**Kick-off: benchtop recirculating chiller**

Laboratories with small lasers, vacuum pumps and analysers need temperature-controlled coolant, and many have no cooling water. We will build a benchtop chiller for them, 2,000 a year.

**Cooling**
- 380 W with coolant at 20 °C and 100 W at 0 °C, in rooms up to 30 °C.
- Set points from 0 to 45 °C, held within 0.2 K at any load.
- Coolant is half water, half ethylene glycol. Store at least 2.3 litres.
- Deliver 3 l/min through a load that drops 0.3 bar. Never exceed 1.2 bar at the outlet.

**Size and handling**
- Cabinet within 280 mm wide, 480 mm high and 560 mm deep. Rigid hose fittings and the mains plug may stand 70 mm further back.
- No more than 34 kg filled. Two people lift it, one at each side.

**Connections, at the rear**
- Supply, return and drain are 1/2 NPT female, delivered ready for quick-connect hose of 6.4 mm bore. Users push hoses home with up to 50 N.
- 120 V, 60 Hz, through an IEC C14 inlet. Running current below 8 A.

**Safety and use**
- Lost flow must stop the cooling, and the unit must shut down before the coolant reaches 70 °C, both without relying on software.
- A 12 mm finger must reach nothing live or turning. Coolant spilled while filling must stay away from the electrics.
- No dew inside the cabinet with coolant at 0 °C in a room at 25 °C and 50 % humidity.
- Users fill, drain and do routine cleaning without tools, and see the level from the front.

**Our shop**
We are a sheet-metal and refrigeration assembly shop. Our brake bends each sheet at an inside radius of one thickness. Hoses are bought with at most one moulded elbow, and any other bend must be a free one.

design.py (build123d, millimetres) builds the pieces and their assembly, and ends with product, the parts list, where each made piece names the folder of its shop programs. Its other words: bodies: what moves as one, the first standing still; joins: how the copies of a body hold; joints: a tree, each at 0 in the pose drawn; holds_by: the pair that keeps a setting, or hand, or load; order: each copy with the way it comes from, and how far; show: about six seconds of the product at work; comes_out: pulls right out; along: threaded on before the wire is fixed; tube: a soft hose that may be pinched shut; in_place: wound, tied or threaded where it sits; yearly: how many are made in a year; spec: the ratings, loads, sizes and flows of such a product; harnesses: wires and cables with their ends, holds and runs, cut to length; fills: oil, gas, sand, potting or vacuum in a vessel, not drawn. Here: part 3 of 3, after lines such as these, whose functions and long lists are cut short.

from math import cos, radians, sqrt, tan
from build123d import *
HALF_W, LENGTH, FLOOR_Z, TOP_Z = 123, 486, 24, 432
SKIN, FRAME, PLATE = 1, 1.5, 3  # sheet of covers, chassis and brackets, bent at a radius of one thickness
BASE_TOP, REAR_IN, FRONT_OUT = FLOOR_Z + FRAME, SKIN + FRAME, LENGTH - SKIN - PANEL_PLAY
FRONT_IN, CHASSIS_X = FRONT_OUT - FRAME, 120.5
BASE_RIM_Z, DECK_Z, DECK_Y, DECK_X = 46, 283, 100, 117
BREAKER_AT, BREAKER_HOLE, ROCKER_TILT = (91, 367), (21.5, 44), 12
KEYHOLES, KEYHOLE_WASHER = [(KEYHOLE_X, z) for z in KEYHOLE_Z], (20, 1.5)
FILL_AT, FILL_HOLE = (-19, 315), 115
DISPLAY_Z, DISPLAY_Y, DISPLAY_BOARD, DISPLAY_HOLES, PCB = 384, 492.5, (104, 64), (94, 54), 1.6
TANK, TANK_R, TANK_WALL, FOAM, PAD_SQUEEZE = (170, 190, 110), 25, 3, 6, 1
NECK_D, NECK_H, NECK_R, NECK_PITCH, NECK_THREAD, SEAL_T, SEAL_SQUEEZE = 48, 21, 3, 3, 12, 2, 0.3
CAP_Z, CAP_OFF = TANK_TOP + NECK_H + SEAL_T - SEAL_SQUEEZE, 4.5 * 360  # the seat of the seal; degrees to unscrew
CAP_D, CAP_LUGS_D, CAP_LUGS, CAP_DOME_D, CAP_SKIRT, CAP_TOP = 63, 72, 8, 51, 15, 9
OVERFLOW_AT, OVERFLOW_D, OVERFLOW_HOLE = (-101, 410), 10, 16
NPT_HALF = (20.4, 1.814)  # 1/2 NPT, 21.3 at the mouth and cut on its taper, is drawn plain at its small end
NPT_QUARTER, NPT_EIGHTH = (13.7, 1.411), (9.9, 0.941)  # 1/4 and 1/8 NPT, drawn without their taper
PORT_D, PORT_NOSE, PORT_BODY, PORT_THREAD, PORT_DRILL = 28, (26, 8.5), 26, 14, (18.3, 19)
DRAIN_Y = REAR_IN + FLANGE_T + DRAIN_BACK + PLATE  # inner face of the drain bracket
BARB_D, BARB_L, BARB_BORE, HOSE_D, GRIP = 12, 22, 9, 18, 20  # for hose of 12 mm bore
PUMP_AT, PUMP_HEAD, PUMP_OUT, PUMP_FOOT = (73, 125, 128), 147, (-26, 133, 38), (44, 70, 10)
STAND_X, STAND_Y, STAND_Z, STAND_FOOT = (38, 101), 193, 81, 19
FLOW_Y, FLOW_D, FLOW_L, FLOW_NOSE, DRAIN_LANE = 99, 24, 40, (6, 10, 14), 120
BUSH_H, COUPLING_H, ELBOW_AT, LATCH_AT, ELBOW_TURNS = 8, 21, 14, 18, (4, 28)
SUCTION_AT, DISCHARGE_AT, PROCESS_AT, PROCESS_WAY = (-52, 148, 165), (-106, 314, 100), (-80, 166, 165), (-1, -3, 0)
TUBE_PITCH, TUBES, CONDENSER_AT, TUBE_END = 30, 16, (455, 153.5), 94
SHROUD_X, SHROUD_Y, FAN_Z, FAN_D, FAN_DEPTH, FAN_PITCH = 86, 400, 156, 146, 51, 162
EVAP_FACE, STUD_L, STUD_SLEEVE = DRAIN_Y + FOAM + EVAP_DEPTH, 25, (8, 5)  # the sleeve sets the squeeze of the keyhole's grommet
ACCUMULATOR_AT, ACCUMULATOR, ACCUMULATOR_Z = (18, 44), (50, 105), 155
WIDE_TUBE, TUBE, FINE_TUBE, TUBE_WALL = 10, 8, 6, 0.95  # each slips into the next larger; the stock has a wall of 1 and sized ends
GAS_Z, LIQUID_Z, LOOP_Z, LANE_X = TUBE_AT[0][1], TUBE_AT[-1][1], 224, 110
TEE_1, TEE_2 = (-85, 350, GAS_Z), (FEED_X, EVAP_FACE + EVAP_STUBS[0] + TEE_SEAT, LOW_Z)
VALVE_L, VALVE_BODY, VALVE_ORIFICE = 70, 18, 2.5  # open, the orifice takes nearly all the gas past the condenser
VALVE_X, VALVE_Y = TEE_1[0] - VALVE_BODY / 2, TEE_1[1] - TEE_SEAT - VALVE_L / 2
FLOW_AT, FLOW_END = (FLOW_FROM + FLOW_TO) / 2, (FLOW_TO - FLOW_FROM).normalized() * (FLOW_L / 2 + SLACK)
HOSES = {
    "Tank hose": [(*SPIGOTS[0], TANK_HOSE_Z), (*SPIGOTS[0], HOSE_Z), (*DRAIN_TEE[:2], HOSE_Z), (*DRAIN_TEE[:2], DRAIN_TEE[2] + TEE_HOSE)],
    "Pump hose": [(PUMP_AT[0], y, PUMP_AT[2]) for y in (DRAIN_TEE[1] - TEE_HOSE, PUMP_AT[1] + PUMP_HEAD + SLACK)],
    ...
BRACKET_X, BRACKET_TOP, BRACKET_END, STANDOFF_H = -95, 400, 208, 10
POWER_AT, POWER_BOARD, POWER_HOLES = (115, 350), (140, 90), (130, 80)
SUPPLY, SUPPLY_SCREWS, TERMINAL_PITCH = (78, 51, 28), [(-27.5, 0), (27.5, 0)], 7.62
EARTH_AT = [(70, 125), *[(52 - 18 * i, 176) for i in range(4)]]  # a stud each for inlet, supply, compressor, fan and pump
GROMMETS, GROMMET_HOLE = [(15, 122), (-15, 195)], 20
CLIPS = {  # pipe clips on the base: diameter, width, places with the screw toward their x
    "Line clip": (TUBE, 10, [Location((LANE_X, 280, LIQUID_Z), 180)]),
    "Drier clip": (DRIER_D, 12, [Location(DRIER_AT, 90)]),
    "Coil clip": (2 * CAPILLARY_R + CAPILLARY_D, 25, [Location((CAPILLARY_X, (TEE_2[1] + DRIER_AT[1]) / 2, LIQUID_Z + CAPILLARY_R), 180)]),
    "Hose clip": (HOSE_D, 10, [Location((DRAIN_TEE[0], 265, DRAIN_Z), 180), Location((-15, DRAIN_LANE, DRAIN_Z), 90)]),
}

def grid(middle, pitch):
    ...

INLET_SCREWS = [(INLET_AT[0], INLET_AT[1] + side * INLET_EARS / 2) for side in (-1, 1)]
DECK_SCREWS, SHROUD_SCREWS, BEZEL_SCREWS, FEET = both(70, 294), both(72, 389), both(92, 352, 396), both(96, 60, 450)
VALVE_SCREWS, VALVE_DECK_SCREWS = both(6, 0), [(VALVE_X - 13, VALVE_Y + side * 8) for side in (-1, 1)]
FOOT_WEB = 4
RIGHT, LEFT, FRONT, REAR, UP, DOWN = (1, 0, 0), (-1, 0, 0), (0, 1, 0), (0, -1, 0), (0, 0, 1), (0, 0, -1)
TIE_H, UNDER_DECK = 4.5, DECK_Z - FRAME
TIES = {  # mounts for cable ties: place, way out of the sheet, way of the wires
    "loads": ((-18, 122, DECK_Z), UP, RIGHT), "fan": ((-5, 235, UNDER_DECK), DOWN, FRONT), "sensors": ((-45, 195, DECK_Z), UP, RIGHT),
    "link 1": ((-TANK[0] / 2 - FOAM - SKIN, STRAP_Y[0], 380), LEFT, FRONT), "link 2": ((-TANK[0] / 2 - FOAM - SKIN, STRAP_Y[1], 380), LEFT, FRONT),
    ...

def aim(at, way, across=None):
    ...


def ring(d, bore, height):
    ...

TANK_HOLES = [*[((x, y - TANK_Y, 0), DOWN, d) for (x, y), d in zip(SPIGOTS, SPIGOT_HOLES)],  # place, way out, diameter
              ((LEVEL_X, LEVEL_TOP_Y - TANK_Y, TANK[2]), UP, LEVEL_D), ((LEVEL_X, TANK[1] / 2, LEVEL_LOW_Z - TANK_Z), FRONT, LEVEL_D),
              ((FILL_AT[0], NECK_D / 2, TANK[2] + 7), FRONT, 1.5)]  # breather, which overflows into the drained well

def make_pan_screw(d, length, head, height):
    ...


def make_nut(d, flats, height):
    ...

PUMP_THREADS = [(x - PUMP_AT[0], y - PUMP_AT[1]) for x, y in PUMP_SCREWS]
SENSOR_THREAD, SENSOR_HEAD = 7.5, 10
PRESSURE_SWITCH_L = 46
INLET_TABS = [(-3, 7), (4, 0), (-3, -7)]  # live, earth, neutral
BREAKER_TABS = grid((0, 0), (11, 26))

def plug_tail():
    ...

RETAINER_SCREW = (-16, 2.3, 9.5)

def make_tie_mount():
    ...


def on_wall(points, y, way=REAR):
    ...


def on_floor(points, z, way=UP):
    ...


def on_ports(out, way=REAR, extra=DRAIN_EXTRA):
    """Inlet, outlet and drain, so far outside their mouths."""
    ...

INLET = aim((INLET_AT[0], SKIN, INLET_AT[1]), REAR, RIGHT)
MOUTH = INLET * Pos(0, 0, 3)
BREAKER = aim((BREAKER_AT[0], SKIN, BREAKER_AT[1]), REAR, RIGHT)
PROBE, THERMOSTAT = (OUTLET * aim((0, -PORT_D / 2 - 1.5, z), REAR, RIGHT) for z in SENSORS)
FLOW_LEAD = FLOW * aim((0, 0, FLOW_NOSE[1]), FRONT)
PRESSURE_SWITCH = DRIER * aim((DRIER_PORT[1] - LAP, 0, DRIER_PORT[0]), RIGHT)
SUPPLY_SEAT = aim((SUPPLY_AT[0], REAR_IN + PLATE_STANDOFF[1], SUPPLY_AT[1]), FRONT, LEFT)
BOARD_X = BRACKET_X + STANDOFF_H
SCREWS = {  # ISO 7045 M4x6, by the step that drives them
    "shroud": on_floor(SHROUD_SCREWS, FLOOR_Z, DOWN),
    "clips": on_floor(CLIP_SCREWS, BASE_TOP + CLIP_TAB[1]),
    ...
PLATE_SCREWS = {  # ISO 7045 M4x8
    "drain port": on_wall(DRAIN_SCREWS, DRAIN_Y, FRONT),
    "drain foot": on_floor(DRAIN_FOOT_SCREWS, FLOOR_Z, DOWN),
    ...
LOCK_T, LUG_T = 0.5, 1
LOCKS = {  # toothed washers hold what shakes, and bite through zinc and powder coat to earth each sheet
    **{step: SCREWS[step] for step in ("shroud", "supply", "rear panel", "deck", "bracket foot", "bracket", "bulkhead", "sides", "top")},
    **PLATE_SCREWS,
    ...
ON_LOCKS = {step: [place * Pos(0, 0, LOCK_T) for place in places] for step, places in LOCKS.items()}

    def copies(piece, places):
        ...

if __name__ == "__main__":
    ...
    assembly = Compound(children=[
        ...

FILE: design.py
        *copies(make_tie_mount(), [aim(*mount) for mount in TIES.values()]),  # Tie mount
        *copies(ring(4.2, 3, STANDOFF_H), [aim((BRACKET_X, *at), RIGHT) for at in grid(POWER_AT, POWER_HOLES)]),  # Standoff
        *copies(ring(4, 0, 12), on_floor(EARTH_AT, UNDER_DECK)),  # Earth stud
        *copies(ring(8, 4.3, LOCK_T), sum(LOCKS.values(), [])),  # Lock washer
        *copies(make_nut(4, 7, 3.2), ON_LOCKS["earth"]),  # Earth nut
        *copies(make_pan_screw(4, 6, 8, 3.1), [place for step in SCREWS for place in ON_LOCKS.get(step, SCREWS[step])]),  # Screw
        *copies(make_pan_screw(4, 8, 8, 3.1), on_floor(FEET, FLOOR_Z - FOOT_WEB, DOWN)),  # Foot screw
        *copies(make_pan_screw(4, 8, 8, 3.1), [place for step in PLATE_SCREWS for place in ON_LOCKS[step]]),  # Bracket screw
        *copies(make_pan_screw(3, 4, 5.6, 2.4), [SUPPLY_SEAT * aim((*at, -FRAME), DOWN) for at in SUPPLY_SCREWS]),  # Supply screw
        *copies(make_pan_screw(3, 6, 5.6, 2.4), [aim((BOARD_X + PCB, *at), RIGHT) for at in grid(POWER_AT, POWER_HOLES)]),  # Board screw
        *copies(make_pan_screw(3, 8, 5.6, 2.4), on_wall(INLET_SCREWS, SKIN - 3.8) + [MOUTH * aim(RETAINER_SCREW, FRONT)]),  # Inlet screw
        *copies(make_pan_screw(3.5, 9.5, 6.6, 2.9), on_wall(BEZEL_SCREWS, FRONT_IN)),  # Bezel screw
        *copies(make_pan_screw(2.9, 9.5, 5.5, 2.4), on_wall(grid((0, DISPLAY_Z), DISPLAY_HOLES), DISPLAY_Y)),  # Display screw
    ])


# ---------------------------------------------------------------- product
def made(name, material, finish, **more):
    return {name: {"folder": name.lower().replace(" ", "_"), "material": material, "finish": finish, **more}}


def bought(name, what, material, finish, **more):
    return {name: {"bought": what, "material": material, "finish": finish, **more}}


def thread(male, d, pitch, start, end, at=(0, 0)):
    return {"male": male, "d": d, "pitch": pitch, "from": [*at, start], "to": [*at, end]}


def each(name, last, first=1):
    return [f"{name}-{i}" for i in range(first, last + 1)]


def put(names, way, travel=40):
    return {"put": [names] if isinstance(names, str) else names, "from": way, "travel": travel}


def group(name, first, *steps):
    return {"group": name, "steps": [{"put": [first]}, *steps]}


def drive(step, name="Screw", places=SCREWS):
    before = sum(len(places[earlier]) for earlier in list(places)[:list(places).index(step)])
    return put(each(name, before + len(places[step]), before + 1), tuple(Plane(places[step][0]).z_dir), 10)


def lock(step):
    return drive(step, "Lock washer", LOCKS)


def fasten(step):
    return lock(step), drive(step) if step in SCREWS else drive(step, "Bracket screw", PLATE_SCREWS)


def lag(*names):
    return [{"put": [f"{name} foam-1"], "in_place": "opened"} for name in names]


def plug(ref, board="Power board-1"):
    return {"board": board, "ref": ref, "keyed": "label"}


def end(on, by, at, out, **more):
    return {"on": on, "by": by, "at": at, "out": out, **more}


def tabs(on, place, depth, *points):
    """Spade terminals on the back of a unit in the rear panel."""
    pins = [(place * Pos(*at, -depth)).position for at in points]
    return end(on, "spade 6.3", sum(pins, Vector()) / len(pins), FRONT, pins={str(i): at for i, at in enumerate(pins, 1)})


def terminals(middle):
    """The power supply's terminals are L, N, earth, -V and +V, from below."""
    at = (SUPPLY_SEAT * Pos(SUPPLY[0] / 2, middle * TERMINAL_PITCH, SUPPLY[2] / 2)).position
    return end("Power supply-1", "ferrule", at, LEFT, row=UP, pitch=TERMINAL_PITCH)


def earth(stud):
    return end(f"Earth stud-{stud}", "ring M4", (*EARTH_AT[stud - 1], DECK_Z), REAR, row=UP)


def lead(on, place, length):
    return end(on, "lead", (place * Pos(0, 0, length)).position, Plane(place).z_dir)


def tie(name, bundle):
    at, out, along = TIES[name]
    return {"tie": f"Tie mount-{list(TIES).index(name) + 1}", "at": Vector(at) + Vector(out) * (TIE_H + bundle / 2), "along": along}


def pair(a, b, nets, size, colours, amps):
    return [[net, f"{a}.{pin}", f"{b}.{pin}", f"{size} {colour}", amps] for pin, (net, colour) in enumerate(zip(nets, colours), 1)]


AC, DC, PE = ("black", "white"), ("red", "black"), "AWG16 green-yellow"
CHAIN = ("+12V", "SAFE", "FLOWING", "RUN")  # thermostat, flow switch and pressure switch lie in series with the relays' coils
CORD = MOUTH * plug_tail() * Pos(0, 0, 29)
HARNESSES = [
    {"name": "Mains in", "after": "@front",
     "ends": {"inlet": tabs("Mains inlet-1", INLET, 25, *INLET_TABS[::2]), "line": tabs("Breaker-1", BREAKER, 44, *BREAKER_TABS[1::2])},
     "runs": [["inlet", 100, [70, 85, 378], "line"]], "wires": pair("inlet", "line", ("L_IN", "N_IN"), "AWG16", AC, 6)},
    {"name": "Earth", "after": "@front", "ends": {"inlet": tabs("Mains inlet-1", INLET, 25, INLET_TABS[1]), "stud": earth(1)},
     "runs": [["inlet", 125, [68, 62, 330], "stud"]], "wires": [["PE", "inlet.1", "stud.1", PE]]},
    {"name": "Mains feed", "after": "@front", "ends": {"load": tabs("Breaker-1", BREAKER, 44, *BREAKER_TABS[::2]), "board": plug("J1")},
     "holds": {"tie": tie("mains", 6)}, "runs": [["load", 120, [82, 100, 320], "tie", 125, "board"]],
     "wires": pair("load", "board", ("L", "N"), "AWG16", AC, 6)},
    {"name": "Supply in", "after": "@front",
     "ends": {"board": plug("J2"), "unit": terminals(-1.5)},
     "runs": [["board", 110, "unit"]], "wires": pair("board", "unit", ("L", "N"), "AWG16", AC, 0.3)},
    {"name": "Supply earth", "after": "@front", "ends": {"unit": terminals(0), "stud": earth(2)},
     "holds": {"tie": tie("earth", 3)}, "runs": [["unit", 145, [-8, 45, 300], [40, 105, 308], "tie", 32, "stud"]], "wires": [["PE", "unit.1", "stud.1", PE]]},
    {"name": "Supply out", "after": "@front",
     "ends": {"board": plug("J6"), "unit": terminals(1.5)},
     "runs": [["board", 135, "unit"]], "wires": pair("board", "unit", ("GND", "12V_IN"), "AWG22", DC[::-1], 0.8)},
    # The motors have short leads of their own, spliced to these wires: simplified. Compressor and pump are reached from below, by drip loops
    {"name": "Motors", "after": "@front",
     "ends": {"j3": plug("J3"), "j4": plug("J4"), "j5": plug("J5"), "pe3": earth(3), "pe4": earth(4), "pe5": earth(5),
              "compressor": end("Compressor-1", "lead", (-20, 152, 100), DOWN),
              "fan": end("Fan-1", "lead", (-36, SHROUD_Y - FAN_DEPTH, 228), REAR), "pump": end("Pump-1", "lead", (PUMP_AT[0] - 38, 150, PUMP_AT[2]), LEFT)},
     "holds": {"tie": tie("loads", 8.6), "earths": {"at": (*GROMMETS[0], DECK_Z), "along": DOWN}, "fork": {"at": (*GROMMETS[0], 265), "along": DOWN},
               "low fork": {"at": (8, 128, 135), "along": DOWN}, "fan tie": tie("fan", 6), "fan tie 2": tie("fan 2", 6)},
     "runs": [["j3", 65, "tie"], ["j4", 80, "tie"], ["j5", 70, "tie"], ["pe3", 50, "earths"], ["pe4", 45, "earths"], ["pe5", 50, "earths"],
              ["tie", 36, "earths", 18, "fork", 135, "low fork"], ["low fork", 95, [-5, 150, 82], "compressor"], ["low fork", 70, [14, 142, 108], "pump"],
              ["fork", 125, [10, 160, 255], "fan tie", 56, "fan tie 2", 95, [-40, 305, 244], "fan"]],
     "wires": [*pair("j3", "compressor", ("L_COOL", "N"), "AWG16", AC, 4), *pair("j4", "fan", ("L_COOL", "N"), "AWG16", AC, 0.4),
               ["L_PUMP", "j5.1", "pump.1", "AWG16 black", 1.2], ["N", "j5.4", "pump.2", "AWG16 white", 1.2],
               *[["PE", f"pe{i}.1", f"{motor}.3", PE] for i, motor in enumerate(("compressor", "fan", "pump"), 3)]]},
    {"name": "Sensors", "after": "@front",
     "ends": {"j7": plug("J7"), "j9": plug("J9"), "probe": lead("Probe-1", PROBE, SENSOR_HEAD), "heat": lead("Thermostat-1", THERMOSTAT, SENSOR_HEAD),
              "flow": lead("Flow switch-1", FLOW_LEAD, FLOW_NOSE[2]), "pressure": lead("Pressure switch-1", PRESSURE_SWITCH, PRESSURE_SWITCH_L)},
     "holds": {"top": tie("probe", 5), "rear": tie("rear", 5), "low": tie("outlet", 5)},
     "runs": [["j7", 120, "top"], ["j9", 135, "top"], {"via": ["top", 110, "rear", 110, "low"], "cover": "sleeve"},
              ["low", 85, "probe"], ["low", 90, "heat"], ["low", 145, [60, 65, 125], "flow"], ["low", 145, [63, 15, 90], "pressure"]],
     "wires": [*pair("j7", "probe", ("PROBE", "PROBE_RET"), "AWG24", ("pink", "grey"), 0.01),
               *[[CHAIN[i + pin - 1], f"j9.{2 * i + pin}", f"{switch}.{pin}", f"AWG24 {colour}", 0.07]
                 for i, (switch, colour) in enumerate([("heat", "red"), ("flow", "yellow"), ("pressure", "orange")]) for pin in (1, 2)]]},
    {"name": "Valve", "after": "@front",
     "ends": {"j8": plug("J8"), "valve": end("Solenoid valve-1", "lead", (TEE_1[0] + 26, VALVE_Y - 13, GAS_Z), REAR)},
     "holds": {"top": tie("board", 4), "tie": tie("sensors", 4), "low": tie("valve", 4)},
     "runs": [["j8", 115, [-62, 170, 372], "top", 85, "tie", 100, [*GROMMETS[1], DECK_Z], "low", 60, "valve"]],
     "wires": pair("j8", "valve", ("+12V", "VALVE_LOW"), "AWG22", DC, 0.5)},
    {"name": "Link", "after": "@front", "ends": {"power": plug("J10"), "display": plug("J1", "Display board-1")},
     "holds": {"tie 1": tie("link 1", 5), "tie 2": tie("link 2", 5)},
     "runs": [{"via": ["power", 120, [-65, 205, 386], "tie 1", 130, "tie 2", 135, "display"], "cover": "sleeve"}],
     "wires": pair("power", "display", ("+12V", "GND", "COOL", "PUMP", "VALVE", "FLOW", "PROBE", "PROBE_RET>GND"), "AWG24",
                   ("red", "black", "brown", "orange", "violet", "yellow", "pink", "grey"), 0.1)},
    {"name": "Mains cord",
     "ends": {"plug": end("Mains inlet-1", "C13", CORD.position, Plane(CORD).z_dir, drawn="Cord plug-1"),
              "wall": {"by": "open", "at": (42, -240, 4.5), "out": FRONT}},  # it runs on to a wall plug
     "runs": [["plug", 475, [55, -86, 335], [50, -101, 270], [45, -121, 120], [40, -145, 25], "wall"]],
     "cables": [{"kind": "3x1.5 mains cord", "d": 8.5, "from": "plug", "to": "wall",
                 "cores": [["L_IN", "L", "L", "black", 6], ["N_IN", "N", "N", "white", 6], ["PE", "PE", "PE", "green-yellow", 0]]}]},
]

GREY, BLACK, DARK = "#a9a49c paint", "black plastic", "#38383a plastic"
STEEL, GALVANISED, STAINLESS, EPDM = "steel DC01", "galvanised steel DX51D", "stainless steel 304", "rubber EPDM"
HOSE_ENDS = {"Tank hose": ("Tank spigot-1", "Drain tee-1"), "Pump hose": ("Drain tee-1", "Pump-1"), "Pressure hose": ("Pump-1", "Evaporator-1"),
             "Cold hose": ("Evaporator-1", "Flow switch-1"), "Outlet hose": ("Flow switch-1", "Outlet port-1"),
             "Return hose": ("Return spigot-1", "Port-1"), "Drain hose": ("Drain tee-1", "Drain port-1")}
SLEEVED = {**{name: HOSE_D for name in HOSES if name not in ("Pump hose", "Drain hose")}, "Evaporator line": TUBE, "Suction line": TUBE,
           "Flow switch": FLOW_D, "Port": PORT_D, "Outlet port": PORT_D}
TAPED = ["Pump", "Drain tee", "Feed tee", "Evaporator", "Accumulator"]
BUTTED = {"Flow switch": "Cold hose foam-1", "Pump": "Pressure hose foam-1", "Drain tee": "Tank hose foam-1"}  # on PP, foam is glued to foam
CLIPPED = {"Line clip-1": "Liquid line-1", "Drier clip-1": "Filter drier-1", "Coil clip-1": "Capillary-1",
           "Hose clip-1": "Drain hose-1", "Hose clip-2": "Drain hose-1"}
CONDENSER_TUBES = [name for i in range(1, TUBES // 2 + 1) for name in (f"Hairpin-{i}", f"Return bend-{i}")][:-1]
CIRCUIT = ["Compressor-1", "Discharge line-1", "Discharge tee-1", "Hot gas line-1", *CONDENSER_TUBES, "Liquid line-1", "Filter drier-1",
           "Capillary-1", "Feed tee-1", "Evaporator-1", "Evaporator line-1", "Accumulator-1", "Suction line-1", "Compressor-1"]
BYPASS = ["Discharge tee-1", "Solenoid valve-1", "Bypass line-1", "Feed tee-1"]
BRANCHES = [["Compressor-1", "Access valve-1"], ["Filter drier-1", "Pressure switch-1"]]
TIE_SHEETS = [*["Deck-1"] * 3, *each("Tank strap", 2), "Deck-1", "Rear panel-1", "Board bracket-1", "Deck-1", *["Rear panel-1"] * 2, *["Deck-1"] * 2]
PORT_NAMES = ["Port-1", "Outlet port-1", "Drain port-1"]
TANK_FITTINGS = ["Tank spigot-1", "Return spigot-1", *each("Level spigot", 2)]
SENSOR = {"threads": [thread(True, *NPT_EIGHTH, 0, -SENSOR_THREAD)]}

product = {
    "name": "Benchtop recirculating chiller",
    "yearly": 2000,
    "pieces": {
        **made("Base", GALVANISED, "zinc steel"), **made("Bulkhead", GALVANISED, "zinc steel"), **made("Deck", GALVANISED, "zinc steel"),
        **made("Board bracket", GALVANISED, "zinc steel"), **made("Drain bracket", GALVANISED, "zinc steel"),
        **made("Shroud", GALVANISED, "zinc steel"), **made("Tank strap", GALVANISED, "zinc steel"), **made("Supply plate", GALVANISED, "zinc steel"),
        **made("Pump stand", GALVANISED, "zinc steel"), **made("Valve bracket", GALVANISED, "zinc steel"),

        **made("Rear panel", STEEL, GREY), **made("Right panel", STEEL, GREY), **made("Left panel", STEEL, GREY), **made("Top cover", STEEL, GREY),
        **made("Pocket handle", "ABS", BLACK), **made("Bezel", "ABS V0", DARK), **made("Grille", "ABS V0", DARK),
        **made("Air filter", "foam", "black foam"), **made("Overlay", "PC", "clear"),
        **made("Display board", "FR4", "green plastic"), **made("Power board", "FR4", "green plastic"),
        **made("Reservoir", "PP", "white plastic",
               threads=[thread(True, NECK_D, NECK_PITCH, TANK[2] + NECK_H - NECK_THREAD, TANK[2] + NECK_H, (FILL_AT[0], 0))]),
        **made("Tank spigot", "PP", "white plastic"), **made("Level spigot", "PP", "white plastic"), **made("Fill well", "PP", BLACK),
        **made("Return spigot", "PP", "white plastic"), **made("Strainer", "PP", "white plastic"),
        **made("Cap", "PP", BLACK, threads=[thread(False, NECK_D, NECK_PITCH, -CAP_SKIRT, 0)]), **made("Cap seal", EPDM, "black rubber"),
        **made("Tank pad", "foam", "black foam"), **made("Tank jacket", "foam", "black foam"),  # closed-cell
        **made("Roof foam", "foam", "black foam"), **made("Well seal", "foam", "black foam"),
        **made("Port", "brass C360", "brass", threads=[thread(False, *NPT_HALF, 0, PORT_THREAD)]), **made("Port flange", "brass C260", "brass"),
        **made("Outlet port", "brass C360", "brass", threads=[thread(False, *NPT_HALF, 0, PORT_THREAD)]),
        **made("Drain port", "brass C360", "brass", threads=[thread(False, *NPT_HALF, 0, PORT_THREAD)]),
        **made("Fin pack", "aluminium 3003-H14", "aluminium"), **made("Hairpin", "copper", "copper"), **made("Return bend", "copper", "copper"),
        **made("Discharge line", "copper", "copper"), **made("Hot gas line", "copper", "copper"), **made("Liquid line", "copper", "copper"),
        **made("Bypass line", "copper", "copper"), **made("Suction line", "copper", "copper"), **made("Capillary", "copper", "copper"),
        **made("Evaporator line", "copper", "copper"),
        **bought("Evaporator", "brazed-plate heat exchanger 137 x 62, 14 plates, 0.085 m2, 30 bar, two M6 studs", "stainless steel 316",
                 "stainless steel", grams=600,
                 threads=[{"male": True, "d": 6, "pitch": 1, "from": [x, DRAIN_Y + FOAM, z], "to": [x, DRAIN_Y + FOAM - STUD_L, z]} for x, z in KEYHOLES]),
        **bought("Accumulator", "suction accumulator 50 x 105, 0.17 l, with oil return and M6 stud", "steel", "black paint", grams=300,
                 threads=[thread(True, 6, 1, BASE_TOP + FOAM, BASE_TOP + FOAM - 16, ACCUMULATOR_AT)]),
        **bought("Access valve", "Schrader access valve 1/4 SAE with cap and 6 mm copper tail", "copper", "copper", grams=25),
        **bought("Pressure switch", "refrigerant pressure switch, opens at 22 bar, solder tail", "brass", "brass", grams=25),
        **bought("Compressor", "hermetic compressor R134a 120 V 260 W with start relay and overload", "steel", "black paint", grams=7500),
        **bought("Fan", "axial fan 172 x 150 x 51, 120 V 30 W", "aluminium", "black paint", grams=650),
        **bought("Fan rotor", "axial fan 172 x 150 x 51, 120 V 30 W", "steel", "black paint", grams=300),
        **bought("Pump", "magnetic-drive pump 120 V 90 W, 1 bar, 13 l/min, thermally protected", "PP", BLACK, grams=2400,
                 threads=[thread(False, 4, 0.7, STAND_Z - PUMP_AT[2], STAND_Z - PUMP_AT[2] + PUMP_FOOT[2], at) for at in PUMP_THREADS]),
        **bought("Solenoid valve", f"refrigerant solenoid valve, normally closed, orifice {VALVE_ORIFICE}, opens against 18 bar, 12 V 6 W, solder ends",
                 "brass", "brass", grams=150,
                 threads=[{"male": False, "d": 4, "pitch": 0.7, "from": [-VALVE_BODY / 2, *at], "to": [5.2 - VALVE_BODY / 2, *at]} for at in VALVE_SCREWS]),
        **bought("Filter drier", "spun copper filter-drier 19 x 84 with service port", "copper", "copper", grams=45),
        **bought("Discharge tee", "copper solder tee 8 x 6 x 8", "copper", "copper"),
        **bought("Feed tee", "copper solder tee 6", "copper", "copper"),  # one end is pinched round the capillary
        **{name: {"bought": f"stand-off pipe clip {d}", "material": "PA6", "finish": "white plastic"} for name, (d, _, _) in CLIPS.items()},
        **bought("Flow switch", "reed flow switch 1 l/min, 12 mm tails", "PP", BLACK, grams=40),
        **bought("Strainer mesh", "woven filter screen, 50 mesh, tube 34 x 40", STAINLESS, "stainless steel", grams=4),
        **bought("Drain tee", "hose tee, 12 mm tails", "PP", "white plastic"),
        **bought("Probe", "NTC temperature probe 10k, 1/8 NPT", STAINLESS, "stainless steel", **SENSOR),
        **bought("Thermostat", "bimetal thermostat, opens at 60 C, 1/8 NPT", "brass", "brass", **SENSOR),
        **{name: {"bought": "braided EPDM hose 12 x 18" + ", moulded 90 degree elbow with its legs cut to length" * (len(corners) > 2),
                  "material": EPDM, "finish": "black rubber", "tube": HOSE_D} for name, corners in HOSES.items()},
        **bought("Overflow tube", "clear silicone hose 6 x 10", "silicone", "clear", tube=OVERFLOW_D),
        **bought("Overflow clamp", "ear clamp 10", STAINLESS, "stainless steel"),
        **bought("Overflow grommet", "rubber grommet 10 x 16", EPDM, "black rubber"),
        **bought("Level tube", "clear silicone hose 5 x 9", "silicone", "clear", tube=9),
        **bought("Process return hose", "silicone hose 6.4 x 9.5", "silicone", "#d9cbb8 plastic", tube=9.5),
        **bought("Process supply hose", "silicone hose 6.4 x 9.5", "silicone", "#d2d2cc plastic", tube=9.5),
        **bought("Hose clamp", "ear clamp 18", STAINLESS, "stainless steel"), **bought("Level clamp", "ear clamp 9", STAINLESS, "stainless steel"),
        **{f"{name} foam": {"bought": f"slit pipe insulation {d} x 6", "material": "foam", "finish": "black foam"} for name, d in SLEEVED.items()},
        **{f"{name} foam": {"bought": "self-adhesive insulating tape 50 x 3, two layers", "material": "foam", "finish": "black foam"} for name in TAPED},
        **bought("Reducing bush", "hexagon bush 1/2 NPT x 1/4 NPT", "brass", "brass",
                 threads=[thread(True, *NPT_HALF, 3, -10), thread(False, *NPT_QUARTER, BUSH_H, BUSH_H - 11)]),
        **bought("Coupling", "valved quick coupling body 1/4 NPT", "acetal (POM)", "white plastic", threads=[thread(True, *NPT_QUARTER, 2, -8)]),
        **bought("Coupling latch", "valved quick coupling body 1/4 NPT", STAINLESS, "stainless steel"),
        **bought("Inlet elbow", "quick coupling elbow insert, PP, 6.4 mm tail", "PP", "#e3cf94 plastic"),
        **bought("Outlet elbow", "quick coupling elbow insert, acetal, 6.4 mm tail", "acetal (POM)", "white plastic"),
        **bought("Mains inlet", "IEC 60320 C14 inlet, screw mounted", "PA6", BLACK),
        **bought("Cord plug", "IEC 60320 C13 plug of the mains cord", "PVC", BLACK),
        **bought("Plug retainer", "IEC connector lock clamp", "steel", "blackened steel",
                 threads=[{"male": False, "d": 3, "pitch": 0.5, "from": [RETAINER_SCREW[0], -1.5, RETAINER_SCREW[2]],
                           "to": [RETAINER_SCREW[0], -3.3, RETAINER_SCREW[2]]}]),
        **bought("Breaker", "two-pole rocker switch and circuit breaker 120 V 10 A", "PA6", BLACK, grams=45),
        **bought("Rocker", "two-pole rocker switch and circuit breaker 120 V 10 A", "PA6", BLACK, grams=4),
        **bought("Power supply", "enclosed power supply 120 V to 12 V 25 W, fused", "aluminium", "aluminium", grams=200,
                 threads=[thread(False, 3, 0.5, 0, 3.5, at) for at in SUPPLY_SCREWS]),
        **bought("Foot", "rubber foot 32 x 24 with steel washer", "rubber", "black rubber"),
        **bought("Gutter", "PVC channel 10 x 8 x 1, cut to 156, with mounting tape on one leg", "PVC", "#a9a49c plastic"),
        **bought("Compressor grommet", "compressor mounting grommet 22 x 18", "rubber", "black rubber"),
        **bought("Mount sleeve", "steel spacer 9 x 6.4 x 18", "steel", "zinc steel"),
        **bought("Stud sleeve", "steel spacer 8 x 6.2 x 5", "steel", "zinc steel"),
        **bought("Cold spacer", "insulating spacer 12 x 6.4 x 6", "PA6-GF30", BLACK),
        **bought("Mount washer", "large washer 6.4 x 18 x 1.6", "steel", "zinc steel"),
        **bought("Lock washer", "toothed lock washer DIN 6798 M4", "steel", "zinc steel"),
        **bought("Keyhole grommet", "rubber grommet 8 x 17", EPDM, "black rubber"),
        **bought("Inner washer", "large washer 8.4 x 20 x 1.5", "steel", "blackened steel"),
        **bought("Outer washer", "large washer 6.4 x 20 x 1.5", "steel", "blackened steel"),
        **bought("Wire grommet", "rubber grommet 14 x 20", EPDM, "black rubber"),
        **bought("Tie mount", "self-adhesive cable tie mount 19 x 19", "PA6", "white plastic"),
        "Magnet": {"bought": "MAGNET 10x3"}, "Mount stud": {"bought": "STUD M6x30"}, "Mount nut": {"bought": "ISO7040 M6"},
        "Dome nut": {"bought": "DIN1587 M6"}, "Standoff": {"bought": "STANDOFF M3x10"}, "Plate standoff": {"bought": "STANDOFF M4x8"},
        "Earth stud": {"bought": "STUD M4x12"}, "Earth nut": {"bought": "ISO4032 M4"}, "Fan screw": {"bought": "ISO4762 M4x55"},
        "Screw": {"bought": "ISO7045 M4x6"}, "Foot screw": {"bought": "ISO7045 M4x8"}, "Board screw": {"bought": "ISO7045 M3x6"},
        "Inlet screw": {"bought": "ISO7045 M3x8"}, "Bezel screw": {"bought": "TAPPING 3.5x9.5"}, "Display screw": {"bought": "TAPPING 2.9x9.5"},
        "Bracket screw": {"bought": "ISO7045 M4x8"}, "Pump screw": {"bought": "ISO4762 M4x12"}, "Supply screw": {"bought": "ISO7045 M3x4"},
        "Evaporator nut": {"bought": "ISO4035 M6"},
    },
    # The compressor floats on its grommets, and keys, coupling latches, impeller and valve move inside their units
    "bodies": {"cabinet": ["Base-1"], "cap": ["Cap-1", "Cap seal-1"], "rocker": ["Rocker-1"], "rotor": ["Fan rotor-1"]},
    "joins": [
        *[[a, b, "solder"] for run in (CIRCUIT, BYPASS, *BRANCHES) for a, b in zip(run, run[1:])],  # torch-brazed under nitrogen
        *[[name, f"Port flange-{i}", "solder"] for i, name in enumerate(PORT_NAMES, 1)],  # silver-brazed
        *[[name, "Reservoir-1", "weld"] for name in TANK_FITTINGS + ["Fill well-1"]],  # on a hot plate
        # The hairpins are slid in loose, then expanded with a bullet
        *[[name, sheet, "press"] for name in each("Hairpin", TUBES // 2) for sheet in ("Fin pack-1", "Shroud-1")],
        # Studs and standoffs clinch into the sheet, by heads and grooves that aren't drawn
        *[[name, "Base-1", "press"] for name in each("Mount stud", 4)], *[[name, "Deck-1", "press"] for name in each("Earth stud", len(EARTH_AT))],
        *[[name, "Board bracket-1", "press"] for name in each("Standoff", 4)],
        *[[name, "Supply plate-1", "press"] for name in each("Plate standoff", 4)],
        *[[name, "Grille-1", "glue"] for name in each("Magnet", 4)], *[[name, "Bulkhead-1", "magnet"] for name in each("Magnet", 4)],
        ["Tank jacket-1", "Deck-1", "glue"], ["Cord plug-1", "Plug retainer-1", "clamp"],
        *[[held, clip, "clamp" if "hose" in held else "snap"] for clip, held in CLIPPED.items()],
        *[[mount, sheet, "glue"] for mount, sheet in zip(each("Tie mount", len(TIES)), TIE_SHEETS)],
        ["Overlay-1", "Bezel-1", "glue"], ["Well seal-1", "Top cover-1", "glue"], ["Gutter-1", "Top cover-1", "glue"], ["Roof foam-1", "Tank jacket-1", "glue"],
        *[[f"{name} foam-1", BUTTED.get(name, f"{name}-1"), "glue"] for name in [*SLEEVED, *TAPED]],
        ["Strainer mesh-1", "Strainer-1", "press"], ["Strainer-1", "Tank spigot-1", "press"],
        ["Overflow tube-1", "Fill well-1", "press"], ["Overflow clamp-1", "Overflow tube-1", "crimp"],
        ["Pocket handle-1", "Right panel-1", "snap"], ["Pocket handle-2", "Left panel-1", "snap"], ["Breaker-1", "Rear panel-1", "snap"],
        ["Inlet elbow-1", "Coupling latch-1", "snap"], ["Outlet elbow-1", "Coupling latch-2", "snap"],
        ["Cap seal-1", "Cap-1", "press"],  # it also lies behind the thread's crests
        # All hoses are stretched over the beads of their tails
        *[[f"{hose}-1", end, "press"] for hose, ends in HOSE_ENDS.items() for end in ends],
        *[[clamp, f"{hose}-1", "crimp"] for i, hose in enumerate(HOSES) for clamp in each("Hose clamp", 2 * i + 2, 2 * i + 1)],
        *[["Level tube-1", f"Level spigot-{i}", "press"] for i in (1, 2)], *[[f"Level clamp-{i}", "Level tube-1", "crimp"] for i in (1, 2)],
        ["Process return hose-1", "Inlet elbow-1", "press"], ["Process supply hose-1", "Outlet elbow-1", "press"],
    ],
    "joints": [
        {"name": "cap", "type": "screw", "on": "cabinet", "moves": "cap", "at": [*FILL_AT, CAP_Z], "axis": UP, "pitch": NECK_PITCH,
         "range": [0, CAP_OFF], "comes_out": True},
        {"name": "rocker", "type": "hinge", "on": "cabinet", "moves": "rocker", "at": BREAKER.position, "axis": RIGHT,
         "range": [0, 2 * ROCKER_TILT], "holds_by": ["Breaker-1", "Rocker-1"]},
        {"name": "fan", "type": "hinge", "on": "cabinet", "moves": "rotor", "at": [0, SHROUD_Y - FAN_DEPTH / 2, FAN_Z], "axis": FRONT},
    ],
    "order": [
        *[group(f"port {i}", name, put(f"Port flange-{i}", REAR)) for i, name in enumerate(PORT_NAMES, 1)],
        group("condenser", "Shroud-1", put("Fin pack-1", FRONT, 70), put(each("Hairpin", TUBES // 2), LEFT, 200),
              put(each("Return bend", TUBES // 2 - 1), RIGHT), put("Liquid line-1", RIGHT), put("Filter drier-1", LEFT),
              put("Capillary-1", LEFT), put("Pressure switch-1", REAR), put(["Fan-1", "Fan rotor-1"], LEFT, 200),
              lock("fan"), put(each("Fan screw", 2), REAR, 60)),
        group("evaporator", "Drain bracket-1", put("@port 3", REAR, 60), *fasten("drain port"), put(each("Cold spacer", 2), FRONT),
              put("Evaporator-1", FRONT), put(each("Evaporator nut", 2), REAR), put(["Feed tee-1", "Evaporator line-1"], FRONT)),
        group("compressor", "Compressor-1", put("Suction line-1", REAR), put("Access valve-1", PROCESS_WAY),
              put(each("Compressor grommet", 4), DOWN), put(each("Mount sleeve", 4), DOWN)),
        group("bypass", "Solenoid valve-1", put("Bypass line-1", REAR), put("Discharge tee-1", FRONT), put("Valve bracket-1", LEFT),
              *fasten("valve"), put("Discharge line-1", FRONT)),
        group("pump", "Pump stand-1", put("Pump-1", UP), lock("pump"), put(each("Pump screw", 4), DOWN, 15),
              put("Pump hose-1", FRONT), put("Drain tee-1", FRONT)),
        # Each unit is screwed to the base before its lines are brazed
        {"put": ["Base-1"]}, put(each("Mount stud", 4), DOWN), put(each("Foot", 4), DOWN), put(each("Foot screw", 4), DOWN),
        put([*CLIPPED, "Overflow grommet-1", "Cold spacer-3"], UP), drive("clips"), put("@condenser", UP, 100), *fasten("shroud"),
        put("Accumulator-1", UP, 100), put("Mount nut-5", DOWN, 15), put("@evaporator", UP, 200), *fasten("drain foot"),
        put("@compressor", UP, 300), put(each("Mount washer", 4), UP, 15), put(each("Mount nut", 4), UP, 15),
        {"put": ["@bypass"], "path": [[0, 0, 10], [-14, 0, 0], [0, 0, 200]]}, put("Hot gas line-1", RIGHT, 200),
        *lag("Evaporator", "Feed tee", "Accumulator", "Evaporator line", "Suction line"),
        {"put": ["@pump"], "path": [[0, 0, 30], [200, 0, 0]]}, *fasten("stand"),
        group("supply", "Supply plate-1", put(each("Plate standoff", 4), FRONT), put("Power supply-1", FRONT), put(each("Supply screw", 2), REAR)),
        group("rear", "Rear panel-1", put("@port 2", FRONT), put("Outlet port foam-1", FRONT, 80), put(["Probe-1", "Thermostat-1"], UP),
              put("@port 1", FRONT), put("Port foam-1", FRONT, 50), drive("ports"),
              put("@supply", FRONT), *fasten("supply"), put(each("Keyhole grommet", 2), FRONT), put(["Breaker-1", "Rocker-1"], REAR, 60),
              put("Mains inlet-1", REAR), put("Plug retainer-1", REAR), put(each("Inlet screw", 2), REAR),
              put(["Tie mount-7", *each("Tie mount", 11, 10)], FRONT)),
        put(each("Stud sleeve", 2), REAR), put(each("Inner washer", 2), REAR), put("@rear", REAR, 100), *fasten("rear panel"),
        put(each("Outer washer", 2), REAR), put(each("Dome nut", 2), REAR),  # with locking compound
        group("deck", "Deck-1", put(each("Earth stud", len(EARTH_AT)), DOWN), put([*each("Wire grommet", 2), "Overflow grommet-2"], UP), put("Board bracket-1", UP),
              *fasten("bracket foot"), put(each("Standoff", 4), LEFT, 15), put("Power board-1", RIGHT), put(each("Board screw", 4), RIGHT),
              *[put([f"Tie mount-{i}" for i in mounts], way) for way, mounts in [(UP, (1, 3, 6, 13)), (DOWN, (2, 9, 12)), (RIGHT, (8,))]]),
        {"put": ["@deck"], "path": [[0, 0, 5], [0, 500, 0]]}, *fasten("deck"), *fasten("bracket"), *fasten("valve bracket"),
        group("tank", "Reservoir-1", *[put(name, way) for name, (_, way, _) in zip(TANK_FITTINGS, TANK_HOLES)], put("Fill well-1", UP)),
        put("Tank pad-1", UP), put("@tank", UP, 200), *[{"put": [name], "in_place": "opened"} for name in ("Tank jacket-1", "Roof foam-1")],
        *[{"put": [f"Tank strap-{i}"], "path": [[0, 0, 6], [0, aside, 0], [0, 0, 200]]} for i, aside in [(1, -13), (2, 13)]], drive("straps"),
        put(each("Tie mount", 5, 4), LEFT), group("flow", "Flow switch-1", put("Flow switch foam-1", -FLOW_END, 70)), put("@flow", RIGHT, 200),
        # Hoses are laid in place with their clamps already on them, and they carry the flow switch
        *[{"put": [f"{hose}-1"], "in_place": "threaded"} for hose in [*HOSES, "Level tube", "Overflow tube"] if hose != "Pump hose"],
        *[{"put": each("Hose clamp", 2 * i + 2, 2 * i + 1), "along": f"{hose}-1"} for i, hose in enumerate(HOSES)],
        {"put": each("Level clamp", 2), "along": "Level tube-1"}, {"put": ["Overflow clamp-1"], "along": "Overflow tube-1"},
        *lag("Pump", "Drain tee", *[name for name in SLEEVED if name in HOSES]),
        group("front", "Bezel-1", put("Display board-1", REAR), put(each("Display screw", 4), REAR), put("Overlay-1", FRONT),
              put("Bulkhead-1", REAR), put(each("Bezel screw", 4), REAR)),
        put("@front", FRONT), *fasten("bulkhead"), lock("earth"), put(each("Earth nut", len(EARTH_AT)), UP, 15),
        group("right", "Right panel-1", put("Pocket handle-1", RIGHT)), group("left", "Left panel-1", put("Pocket handle-2", LEFT)),
        put("@right", RIGHT), put("@left", LEFT), *fasten("sides"), drive("sides front"),
        group("top", "Top cover-1", put("Well seal-1", DOWN), put("Gutter-1", REAR)), {"put": ["@top"], "path": [[0, -6, 0], [0, 0, 60]]}, *fasten("top"),
        group("grille", "Grille-1", put(each("Magnet", 4), REAR), put("Air filter-1", REAR)), put("@grille", FRONT),
        group("strainer", "Strainer-1", put("Strainer mesh-1", DOWN, 60)), put("@strainer", UP, 160),
        group("cap", "Cap-1", put("Cap seal-1", DOWN)), put("@cap", UP),
        put(each("Reducing bush", 3), REAR), *[put([f"Coupling-{i}", f"Coupling latch-{i}"], REAR) for i in (1, 2, 3)],  # on PTFE tape
        put(["Inlet elbow-1", "Outlet elbow-1"], REAR), {"put": ["Process return hose-1", "Process supply hose-1"], "in_place": "threaded"},
        put("Cord plug-1", REAR), put("Inlet screw-3", UP, 10),
    ],
    "show": [{"move": {"rocker": 2 * ROCKER_TILT}, "seconds": 0.4}, {"move": {"cap": CAP_OFF}, "seconds": 1.4}, {"move": {"cap": 0}, "seconds": 1.4},
             {"move": {"rocker": 0}, "seconds": 0.4}, {"light": True, "seconds": 0.4}, {"move": {"fan": 2880}, "seconds": 2, "steady": True}],
    "fills": [{"in": "Reservoir-1", "of": "water", "litres": 2.65}],
    "harnesses": HARNESSES,
    "spec": {
        "size": [None, 254, 432], "volts": 120, "watts": 400, "range_c": [-5, 50], "bar": 1, "meets": ["water", "ethylene glycol"],
        "wetted": ["Reservoir-1", *TANK_FITTINGS, "Strainer-1", "Strainer mesh-1", "Drain tee-1", "Pump-1", "Evaporator-1", "Flow switch-1",
                   "Probe-1", "Thermostat-1", *[f"{hose}-1" for hose in HOSES], "Level tube-1",
                   *PORT_NAMES, *each("Reducing bush", 3), *each("Coupling", 3), "Inlet elbow-1", "Outlet elbow-1",
                   "Process return hose-1", "Process supply hose-1"],
        "mates": [[name, "1/2 NPT", place.position, REAR] for name, place in zip(PORT_NAMES, on_ports(0))],
        # The pressure stands from pump to outlet only, as the reservoir breathes
        "flows": [{"of": "water", "bar": 1, "bore": 8, "in": on_ports(-16)[0].position, "out": on_ports(-16)[1].position}],
        "loads": [{"in": "Outlet port-1", "bar": 1}, {"in": "Hairpin-1", "bar": 30}, {"in": "Evaporator line-1", "bar": 30},
                  *[{"on": name, "newtons": 150, "way": UP} for name in each("Pocket handle", 2)]],
    },
}
